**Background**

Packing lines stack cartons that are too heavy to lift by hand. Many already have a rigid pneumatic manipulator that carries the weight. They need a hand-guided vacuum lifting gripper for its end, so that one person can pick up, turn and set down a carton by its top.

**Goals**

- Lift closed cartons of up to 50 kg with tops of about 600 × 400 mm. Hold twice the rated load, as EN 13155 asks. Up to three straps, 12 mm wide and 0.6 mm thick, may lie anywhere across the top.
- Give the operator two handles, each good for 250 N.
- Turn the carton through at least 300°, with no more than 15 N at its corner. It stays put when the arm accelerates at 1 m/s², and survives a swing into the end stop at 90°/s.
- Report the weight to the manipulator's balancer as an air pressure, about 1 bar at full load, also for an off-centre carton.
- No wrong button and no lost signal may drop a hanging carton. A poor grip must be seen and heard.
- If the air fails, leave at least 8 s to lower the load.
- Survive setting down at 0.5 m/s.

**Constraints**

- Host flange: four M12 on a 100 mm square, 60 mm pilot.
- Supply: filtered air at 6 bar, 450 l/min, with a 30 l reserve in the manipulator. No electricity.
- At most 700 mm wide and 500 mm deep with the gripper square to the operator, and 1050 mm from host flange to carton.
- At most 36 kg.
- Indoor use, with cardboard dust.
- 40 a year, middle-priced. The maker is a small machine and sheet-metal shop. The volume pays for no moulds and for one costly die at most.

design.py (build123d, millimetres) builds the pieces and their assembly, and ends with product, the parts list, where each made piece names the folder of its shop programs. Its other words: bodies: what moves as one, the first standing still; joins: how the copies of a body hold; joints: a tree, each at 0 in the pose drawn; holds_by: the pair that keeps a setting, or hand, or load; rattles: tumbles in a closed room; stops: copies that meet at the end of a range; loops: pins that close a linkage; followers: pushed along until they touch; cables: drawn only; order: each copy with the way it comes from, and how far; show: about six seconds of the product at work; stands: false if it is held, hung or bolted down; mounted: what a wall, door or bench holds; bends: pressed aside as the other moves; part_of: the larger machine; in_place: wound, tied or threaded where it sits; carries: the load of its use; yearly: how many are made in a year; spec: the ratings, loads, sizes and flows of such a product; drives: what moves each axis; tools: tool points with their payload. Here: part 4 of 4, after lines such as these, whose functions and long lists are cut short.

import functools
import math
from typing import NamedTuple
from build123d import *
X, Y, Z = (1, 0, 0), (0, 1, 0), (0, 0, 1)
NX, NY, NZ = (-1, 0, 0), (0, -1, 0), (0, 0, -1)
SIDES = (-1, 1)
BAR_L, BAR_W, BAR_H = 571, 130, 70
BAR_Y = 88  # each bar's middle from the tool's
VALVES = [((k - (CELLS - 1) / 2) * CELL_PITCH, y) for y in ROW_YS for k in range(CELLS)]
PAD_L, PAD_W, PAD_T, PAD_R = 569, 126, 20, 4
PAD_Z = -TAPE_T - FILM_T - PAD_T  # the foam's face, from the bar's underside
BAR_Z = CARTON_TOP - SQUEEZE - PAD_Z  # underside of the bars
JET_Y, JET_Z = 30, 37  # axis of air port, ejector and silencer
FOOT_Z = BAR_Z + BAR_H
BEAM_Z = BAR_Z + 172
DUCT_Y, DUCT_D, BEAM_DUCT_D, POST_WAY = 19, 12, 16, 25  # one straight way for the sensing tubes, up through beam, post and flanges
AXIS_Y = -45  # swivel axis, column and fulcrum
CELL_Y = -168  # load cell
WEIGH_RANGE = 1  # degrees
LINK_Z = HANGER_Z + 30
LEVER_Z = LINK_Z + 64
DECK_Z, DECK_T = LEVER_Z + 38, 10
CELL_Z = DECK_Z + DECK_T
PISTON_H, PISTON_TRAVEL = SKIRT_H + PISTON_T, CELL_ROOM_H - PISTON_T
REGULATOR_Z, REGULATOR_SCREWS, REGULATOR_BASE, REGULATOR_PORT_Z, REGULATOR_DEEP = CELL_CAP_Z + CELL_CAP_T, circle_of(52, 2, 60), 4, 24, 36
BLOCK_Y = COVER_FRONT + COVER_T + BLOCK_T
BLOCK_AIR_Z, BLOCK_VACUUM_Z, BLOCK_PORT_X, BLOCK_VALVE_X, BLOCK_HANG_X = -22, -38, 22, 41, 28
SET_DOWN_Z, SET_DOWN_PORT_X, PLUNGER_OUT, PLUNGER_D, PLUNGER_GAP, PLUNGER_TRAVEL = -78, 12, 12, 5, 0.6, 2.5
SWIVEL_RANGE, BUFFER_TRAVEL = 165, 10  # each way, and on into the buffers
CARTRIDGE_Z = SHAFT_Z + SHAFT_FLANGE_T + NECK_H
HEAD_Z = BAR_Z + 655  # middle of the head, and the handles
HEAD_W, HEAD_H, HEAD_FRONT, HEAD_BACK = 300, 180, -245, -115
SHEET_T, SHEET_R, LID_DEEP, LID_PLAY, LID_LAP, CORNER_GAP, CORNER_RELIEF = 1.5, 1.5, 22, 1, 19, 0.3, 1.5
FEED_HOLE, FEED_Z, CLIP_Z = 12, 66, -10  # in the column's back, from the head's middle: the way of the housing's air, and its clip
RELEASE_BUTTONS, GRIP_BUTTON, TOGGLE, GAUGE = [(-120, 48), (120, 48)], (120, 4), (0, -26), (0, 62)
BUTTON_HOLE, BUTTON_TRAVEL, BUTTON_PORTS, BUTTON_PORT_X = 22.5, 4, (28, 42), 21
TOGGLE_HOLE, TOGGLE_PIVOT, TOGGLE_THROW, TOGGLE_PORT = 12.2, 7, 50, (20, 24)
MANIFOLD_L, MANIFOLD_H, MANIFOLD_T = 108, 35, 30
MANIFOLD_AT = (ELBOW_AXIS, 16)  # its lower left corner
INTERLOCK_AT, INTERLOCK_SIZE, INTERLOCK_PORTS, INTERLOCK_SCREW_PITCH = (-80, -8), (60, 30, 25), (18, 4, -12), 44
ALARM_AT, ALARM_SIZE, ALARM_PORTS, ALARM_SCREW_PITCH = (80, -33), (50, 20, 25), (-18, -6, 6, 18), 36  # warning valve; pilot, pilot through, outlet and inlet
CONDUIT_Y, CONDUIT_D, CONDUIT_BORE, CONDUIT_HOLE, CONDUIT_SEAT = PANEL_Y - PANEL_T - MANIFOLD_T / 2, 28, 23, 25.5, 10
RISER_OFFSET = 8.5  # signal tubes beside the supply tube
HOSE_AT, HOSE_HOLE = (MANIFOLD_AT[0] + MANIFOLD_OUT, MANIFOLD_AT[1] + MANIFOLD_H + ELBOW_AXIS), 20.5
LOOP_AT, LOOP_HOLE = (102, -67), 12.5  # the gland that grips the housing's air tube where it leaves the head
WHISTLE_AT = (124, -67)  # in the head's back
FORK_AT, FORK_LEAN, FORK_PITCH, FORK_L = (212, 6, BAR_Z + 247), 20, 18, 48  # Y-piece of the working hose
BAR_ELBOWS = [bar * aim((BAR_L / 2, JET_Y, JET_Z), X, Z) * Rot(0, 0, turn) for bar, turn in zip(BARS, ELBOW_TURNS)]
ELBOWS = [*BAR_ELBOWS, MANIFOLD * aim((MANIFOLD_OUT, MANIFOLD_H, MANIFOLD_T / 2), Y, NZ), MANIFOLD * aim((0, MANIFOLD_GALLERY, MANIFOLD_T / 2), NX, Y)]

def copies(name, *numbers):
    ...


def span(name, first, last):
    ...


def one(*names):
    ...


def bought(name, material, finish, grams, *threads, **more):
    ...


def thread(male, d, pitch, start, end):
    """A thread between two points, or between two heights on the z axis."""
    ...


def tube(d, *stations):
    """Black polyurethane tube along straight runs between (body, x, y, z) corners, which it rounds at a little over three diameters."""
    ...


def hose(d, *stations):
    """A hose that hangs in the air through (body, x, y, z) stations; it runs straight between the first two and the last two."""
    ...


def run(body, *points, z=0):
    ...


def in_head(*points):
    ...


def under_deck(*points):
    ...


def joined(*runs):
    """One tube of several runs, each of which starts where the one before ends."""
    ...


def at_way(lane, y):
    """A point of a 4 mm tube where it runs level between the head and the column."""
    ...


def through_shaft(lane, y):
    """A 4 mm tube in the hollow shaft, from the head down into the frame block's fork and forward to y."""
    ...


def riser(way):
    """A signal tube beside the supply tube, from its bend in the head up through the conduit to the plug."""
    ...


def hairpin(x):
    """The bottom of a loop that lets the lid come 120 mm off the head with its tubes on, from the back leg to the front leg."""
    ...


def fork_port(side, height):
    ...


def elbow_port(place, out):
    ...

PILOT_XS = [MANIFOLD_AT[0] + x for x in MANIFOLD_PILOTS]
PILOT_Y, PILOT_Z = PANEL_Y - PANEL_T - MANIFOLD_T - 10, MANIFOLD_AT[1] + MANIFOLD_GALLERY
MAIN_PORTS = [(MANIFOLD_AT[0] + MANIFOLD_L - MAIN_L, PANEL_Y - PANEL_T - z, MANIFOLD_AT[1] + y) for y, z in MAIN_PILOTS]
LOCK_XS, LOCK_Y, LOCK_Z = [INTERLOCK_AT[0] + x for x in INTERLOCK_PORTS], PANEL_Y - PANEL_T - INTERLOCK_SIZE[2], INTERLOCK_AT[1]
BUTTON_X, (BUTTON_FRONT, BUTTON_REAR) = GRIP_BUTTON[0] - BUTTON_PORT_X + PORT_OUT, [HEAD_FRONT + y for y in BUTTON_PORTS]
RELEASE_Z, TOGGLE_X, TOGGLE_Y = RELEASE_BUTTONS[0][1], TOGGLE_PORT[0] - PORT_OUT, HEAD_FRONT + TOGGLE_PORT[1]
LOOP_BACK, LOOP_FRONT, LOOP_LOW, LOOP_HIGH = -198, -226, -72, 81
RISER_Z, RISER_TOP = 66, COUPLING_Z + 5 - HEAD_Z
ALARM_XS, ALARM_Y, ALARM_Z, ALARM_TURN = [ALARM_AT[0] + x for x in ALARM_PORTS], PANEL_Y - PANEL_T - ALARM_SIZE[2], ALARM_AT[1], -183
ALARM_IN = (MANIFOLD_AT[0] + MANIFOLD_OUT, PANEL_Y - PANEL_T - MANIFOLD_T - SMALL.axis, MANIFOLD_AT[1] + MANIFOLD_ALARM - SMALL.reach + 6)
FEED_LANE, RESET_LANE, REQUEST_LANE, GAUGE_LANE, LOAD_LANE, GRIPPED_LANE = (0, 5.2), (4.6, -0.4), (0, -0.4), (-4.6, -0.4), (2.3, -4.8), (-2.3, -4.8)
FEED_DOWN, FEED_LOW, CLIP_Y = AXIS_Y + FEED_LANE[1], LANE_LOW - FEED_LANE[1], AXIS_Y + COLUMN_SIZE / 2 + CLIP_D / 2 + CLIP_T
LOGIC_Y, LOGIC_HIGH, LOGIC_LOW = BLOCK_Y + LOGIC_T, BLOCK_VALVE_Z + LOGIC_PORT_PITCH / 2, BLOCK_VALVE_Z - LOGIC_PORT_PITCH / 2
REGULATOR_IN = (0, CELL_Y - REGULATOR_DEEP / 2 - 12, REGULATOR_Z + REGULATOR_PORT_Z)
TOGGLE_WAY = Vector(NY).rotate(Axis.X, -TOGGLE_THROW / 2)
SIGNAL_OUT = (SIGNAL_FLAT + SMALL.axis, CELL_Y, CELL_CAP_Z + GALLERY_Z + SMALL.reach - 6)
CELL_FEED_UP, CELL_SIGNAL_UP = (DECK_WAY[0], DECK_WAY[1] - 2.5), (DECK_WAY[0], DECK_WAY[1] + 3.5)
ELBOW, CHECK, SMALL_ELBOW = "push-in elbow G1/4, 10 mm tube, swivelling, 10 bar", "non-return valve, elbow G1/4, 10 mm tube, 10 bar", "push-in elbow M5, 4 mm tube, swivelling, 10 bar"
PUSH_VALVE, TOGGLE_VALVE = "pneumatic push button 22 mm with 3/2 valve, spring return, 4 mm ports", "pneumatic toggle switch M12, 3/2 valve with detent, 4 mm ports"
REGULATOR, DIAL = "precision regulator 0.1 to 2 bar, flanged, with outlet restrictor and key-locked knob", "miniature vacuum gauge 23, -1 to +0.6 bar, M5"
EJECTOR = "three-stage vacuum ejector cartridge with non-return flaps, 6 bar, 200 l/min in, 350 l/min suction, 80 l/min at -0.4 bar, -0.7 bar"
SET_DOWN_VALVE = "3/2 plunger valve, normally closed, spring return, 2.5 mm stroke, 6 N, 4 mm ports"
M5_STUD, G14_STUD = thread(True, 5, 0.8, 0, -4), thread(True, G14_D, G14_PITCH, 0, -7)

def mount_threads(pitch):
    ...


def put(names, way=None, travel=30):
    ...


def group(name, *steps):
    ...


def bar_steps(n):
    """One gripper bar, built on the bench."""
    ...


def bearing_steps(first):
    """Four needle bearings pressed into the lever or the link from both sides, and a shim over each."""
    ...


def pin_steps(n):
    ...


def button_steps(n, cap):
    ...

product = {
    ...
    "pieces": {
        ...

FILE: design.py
        "Signal elbow collar": bought(SMALL_ELBOW, "pom", "blue plastic", 0.3),
        "Y-piece": bought("push-in Y connector, 10 mm tube, 10 bar", "pbt", "black plastic", 20),
        "Suction valve": bought("3/2 sub-base air valve, bistable, air piloted, 700 l/min, 10 bar", "aluminium", "aluminium", 120),
        "Interlock valve": bought("pressure sequence valve, normally open, adjustable 0.1 to 1.5 bar", "aluminium", "#2b5fa8 plastic", 90, *mount_threads(INTERLOCK_SCREW_PITCH)),
        "Warning valve": bought("3/2 air valve, normally open, air piloted, with pilot through port, 4 mm ports", "aluminium", "#2b5fa8 plastic", 55, *mount_threads(ALARM_SCREW_PITCH)),
        "Whistle": bought("pneumatic warning whistle, 1 to 8 bar, 90 dB, bulkhead M12 x 1.5, 4 mm port", "brass", "nickel", 22, thread(True, 12, 1.5, 0, -8)),
        "Vacuum sensing valve": bought("3/2 sub-base valve, vacuum operated, adjustable, set at -0.25 bar, with gauge port", "pom", "#2b5fa8 plastic", 45),
        "Blow-off valve": bought("2/2 sub-base air valve, air piloted, spring return, 120 l/min, with pilot through port", "pom", "#2b5fa8 plastic", 45),
        "Set-down valve": bought(SET_DOWN_VALVE, "pom", "#2b5fa8 plastic", 45),
        "Set-down plunger": bought(SET_DOWN_VALVE, "stainless steel 304", "stainless steel", 3.5),
        "Regulator": bought(REGULATOR, "aluminium", "#e6e6e6 paint", 200, thread(False, 5, 0.8, (0, -REGULATOR_DEEP / 2, REGULATOR_PORT_Z), (0, 6 - REGULATOR_DEEP / 2, REGULATOR_PORT_Z))),
        "Regulator knob": bought(REGULATOR, "pom", "black plastic", 15),
        "Button barrel": bought(PUSH_VALVE, "zinc", "chrome", 30, thread(True, 22, 1.5, -1, -14)),
        "Button nut": bought(PUSH_VALVE, "pa66", "grey plastic", 3, thread(False, 22, 1.5, -SHEET_T, -SHEET_T - 5)),
        "Button valve": bought(PUSH_VALVE, "pom", "grey plastic", 30),
        "Release button": bought(PUSH_VALVE, "pc", "#c0283c plastic", 2.5),
        "Suction button": bought(PUSH_VALVE, "pc", "black plastic", 2.5),
        "Toggle valve": bought(TOGGLE_VALVE, "aluminium", "nickel", 45, thread(True, 12, 1, 0, 9)),
        "Toggle nut": bought(TOGGLE_VALVE, "brass", "nickel", 2, thread(False, 12, 1, 0, 2.5)),
        "Toggle lever": bought(TOGGLE_VALVE, "brass", "blackened steel", 5),
        "Vacuum gauge": bought(DIAL, "brass", "white plastic", 12, M5_STUD),
        "Gauge pointer": bought(DIAL, "aluminium", "black paint", 0.1),
        "Ejector": bought(EJECTOR, "pa66", "#2b5fa8 plastic", 50),
        "Ejector flap": bought(EJECTOR, "rubber NBR", "black rubber", 0.25),
        "Dust screen": bought("filter sleeve for ejector cartridge, stainless mesh 100 um", "stainless steel 304", "stainless steel", 15),
        "Silencer": bought("flow-through exhaust silencer 26, plug-in", "polyethylene", "black plastic", 88),
        "Carton": bought("filled carton 625 x 400 x 287", "card", "#a67c5b paint", 50000, prop=True),
        "Strap": bought("strapping band 12 x 0.6", "PP", "black plastic", 8, prop=True, flexible=True),
    },

    "bodies": {
        "column": ["Column-1"],
        "swivel": [*one("Swivel shaft", "Cone spacer", "Seal sleeve", "Tab washer", "Shaft nut", "Catch ring", "Neck hub", "Deck plate", "Frame block", "Cell body", "Diaphragm", "Cell cap",
                        "Regulator", "Regulator knob", "Vacuum manifold", "Vacuum sensing valve", "Blow-off valve", "Set-down valve"),
                   *span("Stop buffer", 1, 4), *span("Bearing cone", 1, 2), *span("Neck screw, thread lock", 1, 4),
                   *copies("Pivot pin", 1, 3), *copies("Pin circlip", 1, 2, 5, 6), *copies("Needle cage", 1, 2, 5, 6), *[f"Signal elbow {part}-2" for part in ("stud", "body", "collar")],
                   *span("Stop screw, thread lock", 1, 3), *span("Piston bush", 1, 2), *span("Cell screw, thread lock", 1, 12), *span("Mounting screw", 7, 8), *span("Cell line fitting", 2, 4), *span("Port plug", 1, 2),
                   *span("Pilot fitting", 5, 6), *span("Valve screw", 3, 8), *span("Cover standoff", 1, 2), *span("Housing cover", 1, 2), *span("Cover screw", 1, 4)],
        "stop sleeve": ["Stop sleeve-1", *span("Wing pin", 1, 2)],
        "lever": [*one("Weighing lever", "Tappet screw", "Tappet nut"), *span("Needle cup", 1, 4), *span("Shim", 1, 4)],
        "link": ["Guide link-1", *span("Needle cup", 5, 8), *span("Shim", 5, 8)],
        "piston": one("Piston", "Piston rod"),
        "plunger": ["Set-down plunger-1"],
        "gripper": [*one("Hanger", "Hanger flange", "Centring pin", "Bracket flange", "Post", "Beam", "Beam bushing"), *copies("Pivot pin", 2, 4), *copies("Pin circlip", 3, 4, 7, 8), *copies("Needle cage", 3, 4, 7, 8),
                    "Y-piece-1",  # it hangs on its three hoses and only follows the bars
                    *[copy for name in ("Hanger screw, thread lock", "Beam plug", "Foot plate", "Profile", "Valve tape", "Valve film", "Foam pad", "Insert", "Supply cap", "Exhaust cap", "Ejector", "Dust screen", "Silencer",
                                        "Inlet O-ring", "Elbow stud", "Elbow body", "Elbow collar") for copy in span(name, 1, 2)],
                    *[copy for name in ("Flange screw, thread lock", "Beam sleeve", "Lug", "Lug bolt", "Lug nut", "Gasket", "O-ring") for copy in span(name, 1, 4)],
                    *span("Washer", 1, 16), *span("Foot screw, thread lock", 1, 8), *span("Slot nut", 1, 8), *span("Valve ball", 1, 2 * len(VALVES)), *span("End cap screw, thread lock", 1, 16),
                    *span("Ejector flap", 1, 6), *span("Pilot fitting", 7, 8), "Carton-1", *span("Strap", 1, 3)],
        "left release": ["Release button-1"],
        "right release": ["Release button-2"],
        "suction button": ["Suction button-1"],
        "toggle": ["Toggle lever-1"],
    },
    "joins": [
        # MAG welds
        *[[copy, "Column-1", "weld"] for copy in ("Host flange-1", *span("Boss", 1, 4))], *[[copy, "Handle yoke-1", "weld"] for copy in span("Handle tube", 1, 2)],
        ["Post-1", "Beam-1", "weld"], ["Post-1", "Bracket flange-1", "weld"], *[[f"Lug-{n}", f"Foot plate-{(n + 1) // 2}", "weld"] for n in range(1, 5)],
        *[[copy, "Beam-1", "weld"] for copy in span("Beam sleeve", 1, 4)],  # ground flush
        # bought bushes, lip seals and screens are drawn at their fitted size, without their oversize
        *[[f"Grip-{n}", f"Handle tube-{n}", "press"] for n in (1, 2)], *[[copy, "Enclosure-1", "stake"] for copy in span("Rivet nut", 1, 4)],
        *[[copy, "Bearing cartridge-1", "press"] for copy in (*span("Bearing cup", 1, 2), *span("Lip seal", 1, 2), *span("Guide pin", 1, 4), "Stop pin-1")],
        *[[copy, "Stop sleeve-1", "press"] for copy in span("Wing pin", 1, 2)], ["Piston rod-1", "Piston-1", "press"],
        ["Catch ring-1", "Swivel shaft-1", "snap"], ["Snap bushing-1", "Column-1", "snap"], ["Feed bushing-1", "Column-1", "snap"], ["Beam bushing-1", "Beam-1", "snap"],
        ["Head grommet-1", "Enclosure-1", "snap"], ["Plate bushing-1", "Valve plate-1", "snap"], ["Conduit-1", "Conduit gland-1", "snap"], *[[copy, "Neck hub-1", "rests"] for copy in span("Stop buffer", 1, 4)],
        ["Gauge pointer-1", "Vacuum gauge-1", "press"], ["Regulator knob-1", "Regulator-1", "press"],  # inside their bought units both turn
        *[[f"Dust screen-{n}", f"Ejector-{n}", "press"] for n in (1, 2)],
        *[[f"Pin circlip-{n}", f"Pivot pin-{(n + 1) // 2}", "snap"] for n in range(1, 9)],
        *[[f"{name}-{n}", "Weighing lever-1" if n < 5 else "Guide link-1", how] for name, how in (("Needle cup", "press"), ("Shim", "glue")) for n in range(1, 9)],
        *[[copy, "Cell body-1", "press"] for copy in span("Piston bush", 1, 2)], ["Centring pin-1", "Hanger flange-1", "press"], *[[copy, "Beam-1", "press"] for copy in span("Beam plug", 1, 2)],
        # the tape is sticky on both sides and stays on; the film is plain; the foam's own adhesive peels off it when the pad is changed
        *[[f"{upper}-{n}", f"{lower}-{n}", "glue"] for n in (1, 2) for upper, lower in (("Profile", "Valve tape"), ("Valve tape", "Valve film"), ("Valve film", "Foam pad"))],
    ],
    "joints": [
        {"name": "swivel", "type": "hinge", "on": "column", "moves": "swivel", "at": [0, AXIS_Y, CARTRIDGE_Z], "axis": list(Z), "range": [-SWIVEL_RANGE, SWIVEL_RANGE],
         "holds_by": ["Brake plate-1", "Seal sleeve-1"]},
        {"name": "buffer", "type": "hinge", "on": "swivel", "moves": "stop sleeve", "at": [0, AXIS_Y, CARTRIDGE_Z], "axis": list(Z), "range": [-BUFFER_TRAVEL, BUFFER_TRAVEL]},
        # in work the lever floats on the load cell's air, about 0.1 degree off its upper stop; it is drawn at the stop
        {"name": "weigh", "type": "hinge", "on": "swivel", "moves": "lever", "at": [0, AXIS_Y, LEVER_Z], "axis": list(X), "range": [0, WEIGH_RANGE], "holds_by": "load"},
        {"name": "hanger", "type": "hinge", "on": "lever", "moves": "gripper", "at": [0, 0, LEVER_Z], "axis": list(X)},
        {"name": "link", "type": "hinge", "on": "swivel", "moves": "link", "at": [0, AXIS_Y, LINK_Z], "axis": list(X)},
        {"name": "piston", "type": "slide", "on": "swivel", "moves": "piston", "at": [0, CELL_Y, CELL_Z], "axis": list(Z), "range": [-PISTON_TRAVEL, 0]},
        {"name": "set-down", "type": "slide", "on": "swivel", "moves": "plunger", "at": [0, BLOCK_Y + PLUNGER_OUT, DECK_Z + SET_DOWN_Z], "axis": list(Z), "range": [-PLUNGER_TRAVEL, 0]},
        *[{"name": body, "type": "slide", "on": "column", "moves": body, "at": [x, HEAD_FRONT, HEAD_Z + z], "axis": list(Y), "range": [0, BUTTON_TRAVEL]}
          for body, (x, z) in zip(("left release", "right release", "suction button"), (*RELEASE_BUTTONS, GRIP_BUTTON))],
        {"name": "toggle", "type": "hinge", "on": "column", "moves": "toggle", "at": [TOGGLE[0], HEAD_FRONT - TOGGLE_PIVOT, HEAD_Z + TOGGLE[1]], "axis": list(X), "range": [0, TOGGLE_THROW],
         "holds_by": ["Toggle lever-1", "Toggle valve-1"]},
    ],
    "loops": [{"between": ["link", "gripper"], "at": [0, 0, LINK_Z], "axis": list(X)}],
    "followers": [{"joint": "piston", "between": ["Piston rod-1", "Tappet screw-1"], "toward": -1}, {"joint": "set-down", "between": ["Set-down plunger-1", "Weighing lever-1"], "toward": 1}],
    "stops": [*[{"joint": "swivel", "at": s * SWIVEL_RANGE, "between": ["Stop sleeve-1", "Stop pin-1"]} for s in SIDES],
              {"joint": "weigh", "at": 0, "between": ["Weighing lever-1", "Stop screw, thread lock-1"]},
              *[{"joint": "weigh", "at": WEIGH_RANGE, "between": ["Hanger-1", copy]} for copy in span("Stop screw, thread lock", 2, 3)]],
    "bends": [[f"Stop buffer-{n}", f"Wing pin-{2 - n % 2}"] for n in range(1, 5)],
    "drives": [],  # the operator turns the swivel by hand; lift and travel belong to the manipulator
    "tools": [{"on": "Foam pad-1", "at": [0, 0, BAR_Z + PAD_Z], "payload_kg": 50}],  # midway between the two pads, which share the load
    "carries": [{"on": ["Profile-1", "Profile-2"], "newtons": 490}],
    # One supply: filtered air from the manipulator, 6 bar, 450 l/min. There is no electric part.
    # The manipulator keeps 30 l behind a non-return valve of its own, 9 s of suction to lower a load, and holds its balance if the load signal falls under 0.1 bar.
    #   plug -> check valve -> air manifold -> suction valve -> hose -> Y-piece -> two ejectors, 200 l/min each; without air their flaps shut 2.4 l of vacuum into each bar
    #   manifold -> black button -> sets the suction valve, which stays set without pilot air
    #   manifold -> interlock valve (open under 0.3 bar of load signal) -> both red buttons -> set-down valve (shut while anything hangs) -> works the blow-off valve and resets the suction valve
    #   manifold -> vacuum manifold's air gallery -> regulator, 1.5 bar -> load cell -> load signal, 0.2 bar empty and 1 bar with 50 kg -> interlock valve and the manipulator's balancer
    #   air gallery -> blow-off valve -> throttle, 50 l/min -> vacuum gallery -> both sensing tubes -> bars
    #   manifold -> toggle -> the manipulator's parking brake
    #   bars -> vacuum manifold -> gauge, and sensing valve -> "gripped" signal to warning valve and manipulator; at -0.25 bar each covered cell holds 10 N, so the rated load covers both pads
    #   suction valve -> warning valve (open without "gripped") -> whistle
    # The sub-base valves, the regulator and the fittings come with their own port seals, which are not drawn
    "cables": [
        tube(10, *in_head((0, CONDUIT_Y, RISER_TOP), (0, CONDUIT_Y, PILOT_Z + 12))),
        # working hose: its loop has the slack for the swivel's whole range
        hose(10, *in_head((HOSE_AT[0], CONDUIT_Y + 12, HOSE_AT[1]), (HOSE_AT[0], -15, HOSE_AT[1]), (97, 58, 50), (110, 100, -13), (140, 66, -113)),
             *run("swivel", (188, -15, -200), (204, -33, -280), z=HEAD_Z), *run("gripper", fork_port(0, FORK_L + 2), fork_port(0, FORK_L - 15))),
        *[hose(10, *run("gripper", fork_port(side, 15), fork_port(side, -2), (*bow, BAR_Z + 135), elbow_port(place, 2), elbow_port(place, -15)))
          for side, bow, place in zip(SIDES, ((272, 4), (278, 82)), BAR_ELBOWS)],
        # suction button
        tube(4, *in_head((PILOT_XS[1], PILOT_Y, PILOT_Z), (PILOT_XS[1], LOOP_BACK, PILOT_Z), *hairpin(PILOT_XS[1]), (PILOT_XS[1], LOOP_FRONT, -35),
                         (PILOT_XS[1], BUTTON_REAR, GRIP_BUTTON[1]), (BUTTON_X, BUTTON_REAR, GRIP_BUTTON[1]))),
        tube(4, *in_head((BUTTON_X, BUTTON_FRONT, GRIP_BUTTON[1]), (61, BUTTON_FRONT, GRIP_BUTTON[1]), *hairpin(61)[::-1], (36, LOOP_BACK, -30), (36, *MAIN_PORTS[0][1:]), MAIN_PORTS[0])),
        # release chain
        tube(4, *in_head((PILOT_XS[0], PILOT_Y, PILOT_Z), (PILOT_XS[0], LOOP_BACK, PILOT_Z), (LOCK_XS[0], LOOP_BACK, LOCK_Z), (LOCK_XS[0], LOCK_Y, LOCK_Z))),
        tube(4, *in_head((LOCK_XS[1], LOCK_Y, LOCK_Z), (LOCK_XS[1], LOOP_BACK, LOCK_Z), *hairpin(LOCK_XS[1]), (LOCK_XS[1], LOOP_FRONT, 0),
                         (LOCK_XS[1], BUTTON_REAR, RELEASE_Z), (-BUTTON_X, BUTTON_REAR, RELEASE_Z))),
        tube(4, *in_head((-BUTTON_X, BUTTON_FRONT, RELEASE_Z), (BUTTON_X, BUTTON_FRONT, RELEASE_Z))),
        tube(4, *in_head((BUTTON_X, BUTTON_REAR, RELEASE_Z), (75, BUTTON_REAR, RELEASE_Z), (75, BUTTON_REAR, LOOP_HIGH), (27, BUTTON_REAR, LOOP_HIGH), (27, *at_way(REQUEST_LANE, -210)[1:]), at_way(REQUEST_LANE, -210)),
             *through_shaft(REQUEST_LANE, -84), *under_deck((20, -99, -14), (20, -99, SET_DOWN_Z), (-SET_DOWN_PORT_X, -140, SET_DOWN_Z), (-SET_DOWN_PORT_X, LOGIC_Y, SET_DOWN_Z))),
        tube(4, *under_deck((SET_DOWN_PORT_X, LOGIC_Y, SET_DOWN_Z), (SET_DOWN_PORT_X, -153, SET_DOWN_Z), (BLOCK_VALVE_X, -153, LOGIC_LOW), (BLOCK_VALVE_X, LOGIC_Y, LOGIC_LOW))),
        tube(4, *in_head(MAIN_PORTS[1], at_way(RESET_LANE, MAIN_PORTS[1][1])), *through_shaft(RESET_LANE, -77),
             *under_deck((BLOCK_VALVE_X, -98, -14), (BLOCK_VALVE_X, -150, LOGIC_HIGH), (BLOCK_VALVE_X, LOGIC_Y, LOGIC_HIGH))),
        # parking brake
        tube(4, *in_head((PILOT_XS[0], CONDUIT_Y, MANIFOLD_AT[1] + MANIFOLD_H + 10), (PILOT_XS[0], CONDUIT_Y, LOOP_HIGH), (-48, -234, LOOP_HIGH),
                         (-48, TOGGLE_Y, TOGGLE[1]), (-TOGGLE_X, TOGGLE_Y, TOGGLE[1]))),
        tube(4, *in_head((TOGGLE_X, TOGGLE_Y, TOGGLE[1]), (44, TOGGLE_Y, TOGGLE[1]), (44, TOGGLE_Y, LOOP_LOW), (-35, -205, LOOP_LOW), (-35, -185, -20),
                         (-35, CONDUIT_Y + RISER_OFFSET, RISER_Z), *riser(Y))),
        # gauge line, "gripped" signal and warning
        tube(4, *in_head((GAUGE[0], HEAD_FRONT + 10, GAUGE[1]), (GAUGE[0], -210, GAUGE[1]), (-55, -210, GAUGE[1]), (-55, *at_way(GAUGE_LANE, -210)[1:]), at_way(GAUGE_LANE, -210)),
             *through_shaft(GAUGE_LANE, -77), *under_deck((-BLOCK_VALVE_X, -115, -14), (-BLOCK_VALVE_X, -150, LOGIC_HIGH), (-BLOCK_VALVE_X, LOGIC_Y, LOGIC_HIGH))),
        tube(4, *in_head((ALARM_XS[0], ALARM_Y, ALARM_Z), (ALARM_XS[0], ALARM_TURN, ALARM_Z), (GRIPPED_LANE[0], ALARM_TURN, ALARM_Z), at_way(GRIPPED_LANE, ALARM_TURN)),
             *through_shaft(GRIPPED_LANE, -77), *under_deck((-52, -105, -9), (-BLOCK_VALVE_X, -150, LOGIC_LOW), (-BLOCK_VALVE_X, LOGIC_Y, LOGIC_LOW))),
        tube(4, *in_head((ALARM_XS[1], ALARM_Y, ALARM_Z), (ALARM_XS[1], ALARM_TURN, ALARM_Z), (14, ALARM_TURN, 22), (0, -191, RISER_Z), *riser(NY))),
        tube(4, *in_head(ALARM_IN, (*ALARM_IN[:2], 2), (ALARM_XS[3], ALARM_TURN - 2, ALARM_Z), (ALARM_XS[3], ALARM_Y, ALARM_Z))),
        tube(4, *in_head((ALARM_XS[2], ALARM_Y, ALARM_Z), (ALARM_XS[2], -190, ALARM_Z), (WHISTLE_AT[0], -190, WHISTLE_AT[1]), (WHISTLE_AT[0], HEAD_BACK - 8, WHISTLE_AT[1]))),
        # the housing's air: its outer loop is fast at both ends to head and column, and lies inside the regulator's circle
        joined(tube(6, *in_head((PILOT_XS[2], PILOT_Y, PILOT_Z), (PILOT_XS[2], -210, PILOT_Z), (PILOT_XS[2], -210, -25), (LOOP_AT[0], -210, LOOP_AT[1]), (LOOP_AT[0], HEAD_BACK - 10, LOOP_AT[1]))),
               hose(6, *in_head((LOOP_AT[0], HEAD_BACK - 10, LOOP_AT[1]), (LOOP_AT[0], HEAD_BACK + 24, LOOP_AT[1]), (LOOP_AT[0], -40, -70), (88, 8, -80), (52, 30, -96), (14, 14, -94),
                                (0, CLIP_Y, -58), (0, CLIP_Y, CLIP_Z))),
               tube(6, *in_head((0, CLIP_Y, CLIP_Z), (0, CLIP_Y, CLIP_Z + 12), (0, 20, FEED_Z), (0, FEED_DOWN, FEED_Z)),
                    *under_deck((0, FEED_DOWN, FEED_LOW), (0, -80, FEED_LOW), (-BLOCK_PORT_X, -115, FEED_LOW), (-BLOCK_PORT_X, -160, BLOCK_AIR_Z), (-BLOCK_PORT_X, BLOCK_Y + 10, BLOCK_AIR_Z)))),
        # load cell: both tubes turn with it; its signal goes to the interlock valve and on to the manipulator
        joined(tube(6, *under_deck((BLOCK_PORT_X, BLOCK_Y + 10, BLOCK_AIR_Z), (BLOCK_PORT_X, -160, BLOCK_AIR_Z), (*CELL_FEED_UP, BLOCK_AIR_Z), (*CELL_FEED_UP, 20))),
               hose(6, *under_deck((*CELL_FEED_UP, 20), (*CELL_FEED_UP, 75)), *run("swivel", (28, -134, REGULATOR_IN[2] + 26), (28, CELL_Y - 5, REGULATOR_IN[2] + 48), (8, REGULATOR_IN[1] - 26, REGULATOR_IN[2] + 46),
                    (0, REGULATOR_IN[1] - 36, REGULATOR_IN[2] + 18), (0, REGULATOR_IN[1] - 9, REGULATOR_IN[2]), REGULATOR_IN))),
        tube(4, *in_head((LOCK_XS[2], LOCK_Y, LOCK_Z), (LOCK_XS[2], ALARM_TURN, LOCK_Z), (LOCK_XS[2], ALARM_TURN, -40), (LOAD_LANE[0], -158, -40), at_way(LOAD_LANE, -158)),
             *through_shaft(LOAD_LANE, -77), *under_deck((*CELL_SIGNAL_UP, -9), (*CELL_SIGNAL_UP, 60)),
             *run("swivel", (46, -116, SIGNAL_OUT[2] + 32), (*SIGNAL_OUT[:2], SIGNAL_OUT[2] + 32), SIGNAL_OUT)),
        tube(4, *in_head((LOCK_XS[0], CONDUIT_Y, LOCK_Z + INTERLOCK_SIZE[1] / 2), (LOCK_XS[0], CONDUIT_Y, RISER_Z), *riser(NX))),
        # vacuum sensing and blow-off: from each bar along under the beam, straight up through the bracket, and on to the vacuum manifold
        *[tube(4, *run("gripper", (0, s * BAR_Y, FOOT_Z + 10), (0, s * BAR_Y, FOOT_Z + 34), (2.5 * s, DUCT_Y, BEAM_Z - 38), (2.5 * s, DUCT_Y, LINK_Z)),
               *under_deck((48 * s, DUCT_Y, LINK_Z - DECK_Z), (48 * s, DUCT_Y, -48), (48 * s, -115, -48), (s * BLOCK_PORT_X, -145, BLOCK_VACUUM_Z), (s * BLOCK_PORT_X, BLOCK_Y + 10, BLOCK_VACUUM_Z))) for s in SIDES],
    ],
    "order": [
        put("Column-1"), put("Host flange-1", Z), put(span("Boss", 1, 4), NY), put("Snap bushing-1", NY), put("Feed bushing-1", Y), put("Tube clip-1", Y), put("Clip screw-1", Y),
        group("lever", put("Weighing lever-1"), *bearing_steps(1), put("Tappet screw-1", NZ, 40), put("Tappet nut-1", NZ)),
        group("link", put("Guide link-1"), *bearing_steps(5)),
        group("vacuum block", put("Vacuum manifold-1"), put(span("Port plug", 1, 2), X), put(span("Cell line fitting", 3, 4), Y), put(span("Pilot fitting", 5, 6), Y),
              put(one("Vacuum sensing valve", "Blow-off valve"), Y), put(one("Set-down valve", "Set-down plunger"), Y), put(span("Valve screw", 3, 8), Y, 40)),
        # the well gets its 6 ml of oil before the piston goes in; the skirt raises it to its working level, below the post's top
        group("cell", put("Cell body-1"), put("Piston bush-1", NZ), put("Piston bush-2", Z), group("piston", put("Piston-1"), put("Piston rod-1", NZ)), put("@piston", Z, 100),
              put("Diaphragm-1", Z), put("Cell cap-1", Z), put(span("Cell screw, thread lock", 1, 6), Z), put(one("Regulator", "Regulator knob"), Z), put(span("Mounting screw", 7, 8), Z),
              put("Cell line fitting-2", NY), put([f"Signal elbow {part}-2" for part in ("stud", "body", "collar")], X)),
        group("deck", put("Deck plate-1"), put("@cell", Z, 60), put(span("Cell screw, thread lock", 7, 10), NZ)),
        # each cup is pressed onto its shoulder from its own end; the cones are packed with grease for life and slide onto the shaft by hand
        group("cartridge", put("Bearing cartridge-1"), put("Bearing cup-1", NZ, 35), put("Bearing cup-2", Z, 35), put("Stop pin-1", NZ), put(span("Guide pin", 1, 4), Z), put("Bearing cone-1", NZ, 35), put("Lip seal-1", NZ)),
        group("stop sleeve", put("Stop sleeve-1"), put(span("Wing pin", 1, 2), NZ)),
        # the two stop screws over the hanger are set alike, with the hanger pushed up, so that the set-down plunger keeps 0.6 of its stroke
        group("swivel", put("Frame block-1"), put("@lever", Z, 70), *pin_steps(1), put("@link", NZ, 40), *pin_steps(3),
              put("Hanger-1", Y, 40), *pin_steps(2), *pin_steps(4), put(span("Cover standoff", 1, 1), NX), put(span("Cover standoff", 2, 2), X),
              group("hanger flange", put("Hanger flange-1"), put("Centring pin-1", Z, 40)), put("@hanger flange", NZ), put(span("Hanger screw, thread lock", 1, 2), NZ, 40),
              put("@deck", Z, 80), put(span("Stop screw, thread lock", 1, 3), Z, 40), put("Neck hub-1", Z), put("Swivel shaft-1", Z), put(span("Neck screw, thread lock", 1, 4), Z, 90),
              put("@vacuum block", NY, 50), put(span("Cell screw, thread lock", 11, 12), Z), put(span("Stop buffer", 1, 4), Z), put("@stop sleeve", Z, 195),
              put("@cartridge", Z, 150), put("Cone spacer-1", Z, 110), put("Bearing cone-2", Z, 60), put("Lip seal-2", Z, 40), put(span("Brake spring", 1, 4), Z, 45), put("Brake plate-1", Z),
              put("Seal sleeve-1", Z, 40), put("Tab washer-1", Z), put("Shaft nut-1", Z), put("Catch ring-1", Z)),
        # the six tubes are drawn through the shaft first, and led out of the column through its open top
        put("@swivel", NZ, 130), put(span("Cartridge screw, thread lock", 1, 4), NX), put(span("Cartridge screw, thread lock", 5, 8), Y),
        group("yoke", put("Handle yoke-1"), put("Handle tube-1", NX), put("Handle tube-2", X), put("Grip-1", NX, 140), put("Grip-2", X, 140)),
        put("@yoke", NY, 60), put(span("Yoke screw, thread lock", 1, 4), NY),
        group("enclosure", put("Enclosure-1"), put(span("Rivet nut", 1, 2), NZ, 10), put(span("Rivet nut", 3, 4), Z, 10), put("Head grommet-1", NY, 130),
              put(one("Tube gland", "Whistle"), Y), put(span("Tube gland nut", 1, 2), NY),
              put("Hose gland-1", Y), put("Hose gland nut-1", NY), put("Conduit gland-1", Z), put("Conduit gland nut-1", NZ)),
        put("@enclosure", NY, 170), put(span("Plate spacer", 1, 4), NY, 130),
        group("valves", put("Air manifold-1"), *[put(copy, NY) for copy in (*span("Pilot fitting", 1, 2), "Cell line fitting-1")], put(one("Signal elbow stud", "Signal elbow body", "Signal elbow collar"), NY),
              put(one("Check valve stud", "Check valve body", "Check valve collar"), NX), put("Pilot fitting-3", Z), put(["Elbow stud-3", "Elbow body-3", "Elbow collar-3"], Z),
              put("Suction valve-1", NZ), put(span("Valve screw", 1, 2), NZ, 40), put("Valve plate-1", Y), put(one("Plate bushing", "Interlock valve", "Warning valve"), NY), put(span("Mounting screw", 1, 6), Y)),
        # the plug comes with its four tubes on, which go down the conduit
        put("@valves", NY, 130), put(span("Plate screw", 1, 4), NY, 130), put("Conduit-1", Z, 160), put("Host coupling-1", Z),
        group("lid", put("Lid-1"), *button_steps(1, "Release button-1"), *button_steps(2, "Release button-2"), *button_steps(3, "Suction button-1"),
              {"put": one("Toggle valve", "Toggle lever"), "path": [[0, 11, 0], list(TOGGLE_WAY * -30)]}, put("Toggle nut-1", NY, 40), put("Gauge bezel-1", NY), put(span("Bezel screw", 1, 2), Y),
              put(one("Vacuum gauge", "Gauge pointer"), NY), put("Pilot fitting-4", Y)),
        put("@lid", NY, 70), put(span("Lid screw", 1, 2), NZ, 12), put(span("Lid screw", 3, 4), Z, 12),
        group("bracket", put("Beam-1"), put(span("Beam sleeve", 1, 4), X, 45), put("Post-1", Z), put("Bracket flange-1", Z), put("Beam plug-1", NY), put("Beam plug-2", Y), put("Beam bushing-1", NZ)),
        put("@bracket", NZ), put(span("Flange screw, thread lock", 1, 4), NZ, 35),
        *bar_steps(1), *bar_steps(2),
        put(span("Washer", 1, 4), X), put(span("Lug bolt", 1, 4), X, 80), put(span("Washer", 5, 8), NX), put(span("Lug nut", 1, 4), NX),
        # the tubes are pushed in before lid and covers go on; the order has no step for them
        put("Y-piece-1", X), put("Housing cover-1", NX, 70), put("Housing cover-2", X, 70), put("Cover screw-1", NX), put("Cover screw-2", X), put(span("Cover screw", 3, 4), NY),
        group("load", put("Carton-1"), {"put": span("Strap", 1, 3), "in_place": "tied"}), put("@load", NZ, 60),
    ],
    "show": [
        {"move": {"suction button": BUTTON_TRAVEL}, "seconds": 0.4}, {"move": {"suction button": 0}, "seconds": 0.3},
        {"move": {"swivel": 90}, "seconds": 1.4}, {"move": {"swivel": -90}, "seconds": 2}, {"move": {"swivel": 0}, "seconds": 1.2},
        {"move": {"weigh": WEIGH_RANGE, "left release": BUTTON_TRAVEL, "right release": BUTTON_TRAVEL}, "seconds": 0.5},
    ],
    "spec": {
        "grams": 33600,
        "mates": [["Host flange-1", "holes 100"]],
        "loads": [{"on": "Grip-2", "newtons": 250, "way": list(NZ)}, {"on": "Grip-1", "newtons": 250, "way": list(Y)}, {"joint": "swivel", "newton_metres": 120},
                  {"in": "Air manifold-1", "bar": 7}, {"in": "Cell cap-1", "bar": 2}],
        "flows": [{"of": "air", "bar": 6, "in": list(elbow_port(ELBOWS[3], -4)), "out": list(elbow_port(ELBOWS[2], -4)), "bore": 5},
                  *[{"of": "air", "bar": 6, "in": list(elbow_port(place, -4)), "out": [2 - BAR_L / 2, s * BAR_Y + JET_Y, BAR_Z + JET_Z], "bore": 1.5} for s, place in zip(SIDES, BAR_ELBOWS)],
                  # suction: this is 0.6 bar below the room's air
                  {"of": "air", "bar": 0.6, "in": [VALVES[-1][0], BAR_Y + VALVES[-1][1], BAR_Z - PAD_T / 2], "out": [2 - BAR_L / 2, BAR_Y + JET_Y, BAR_Z + JET_Z]}],
    },
}
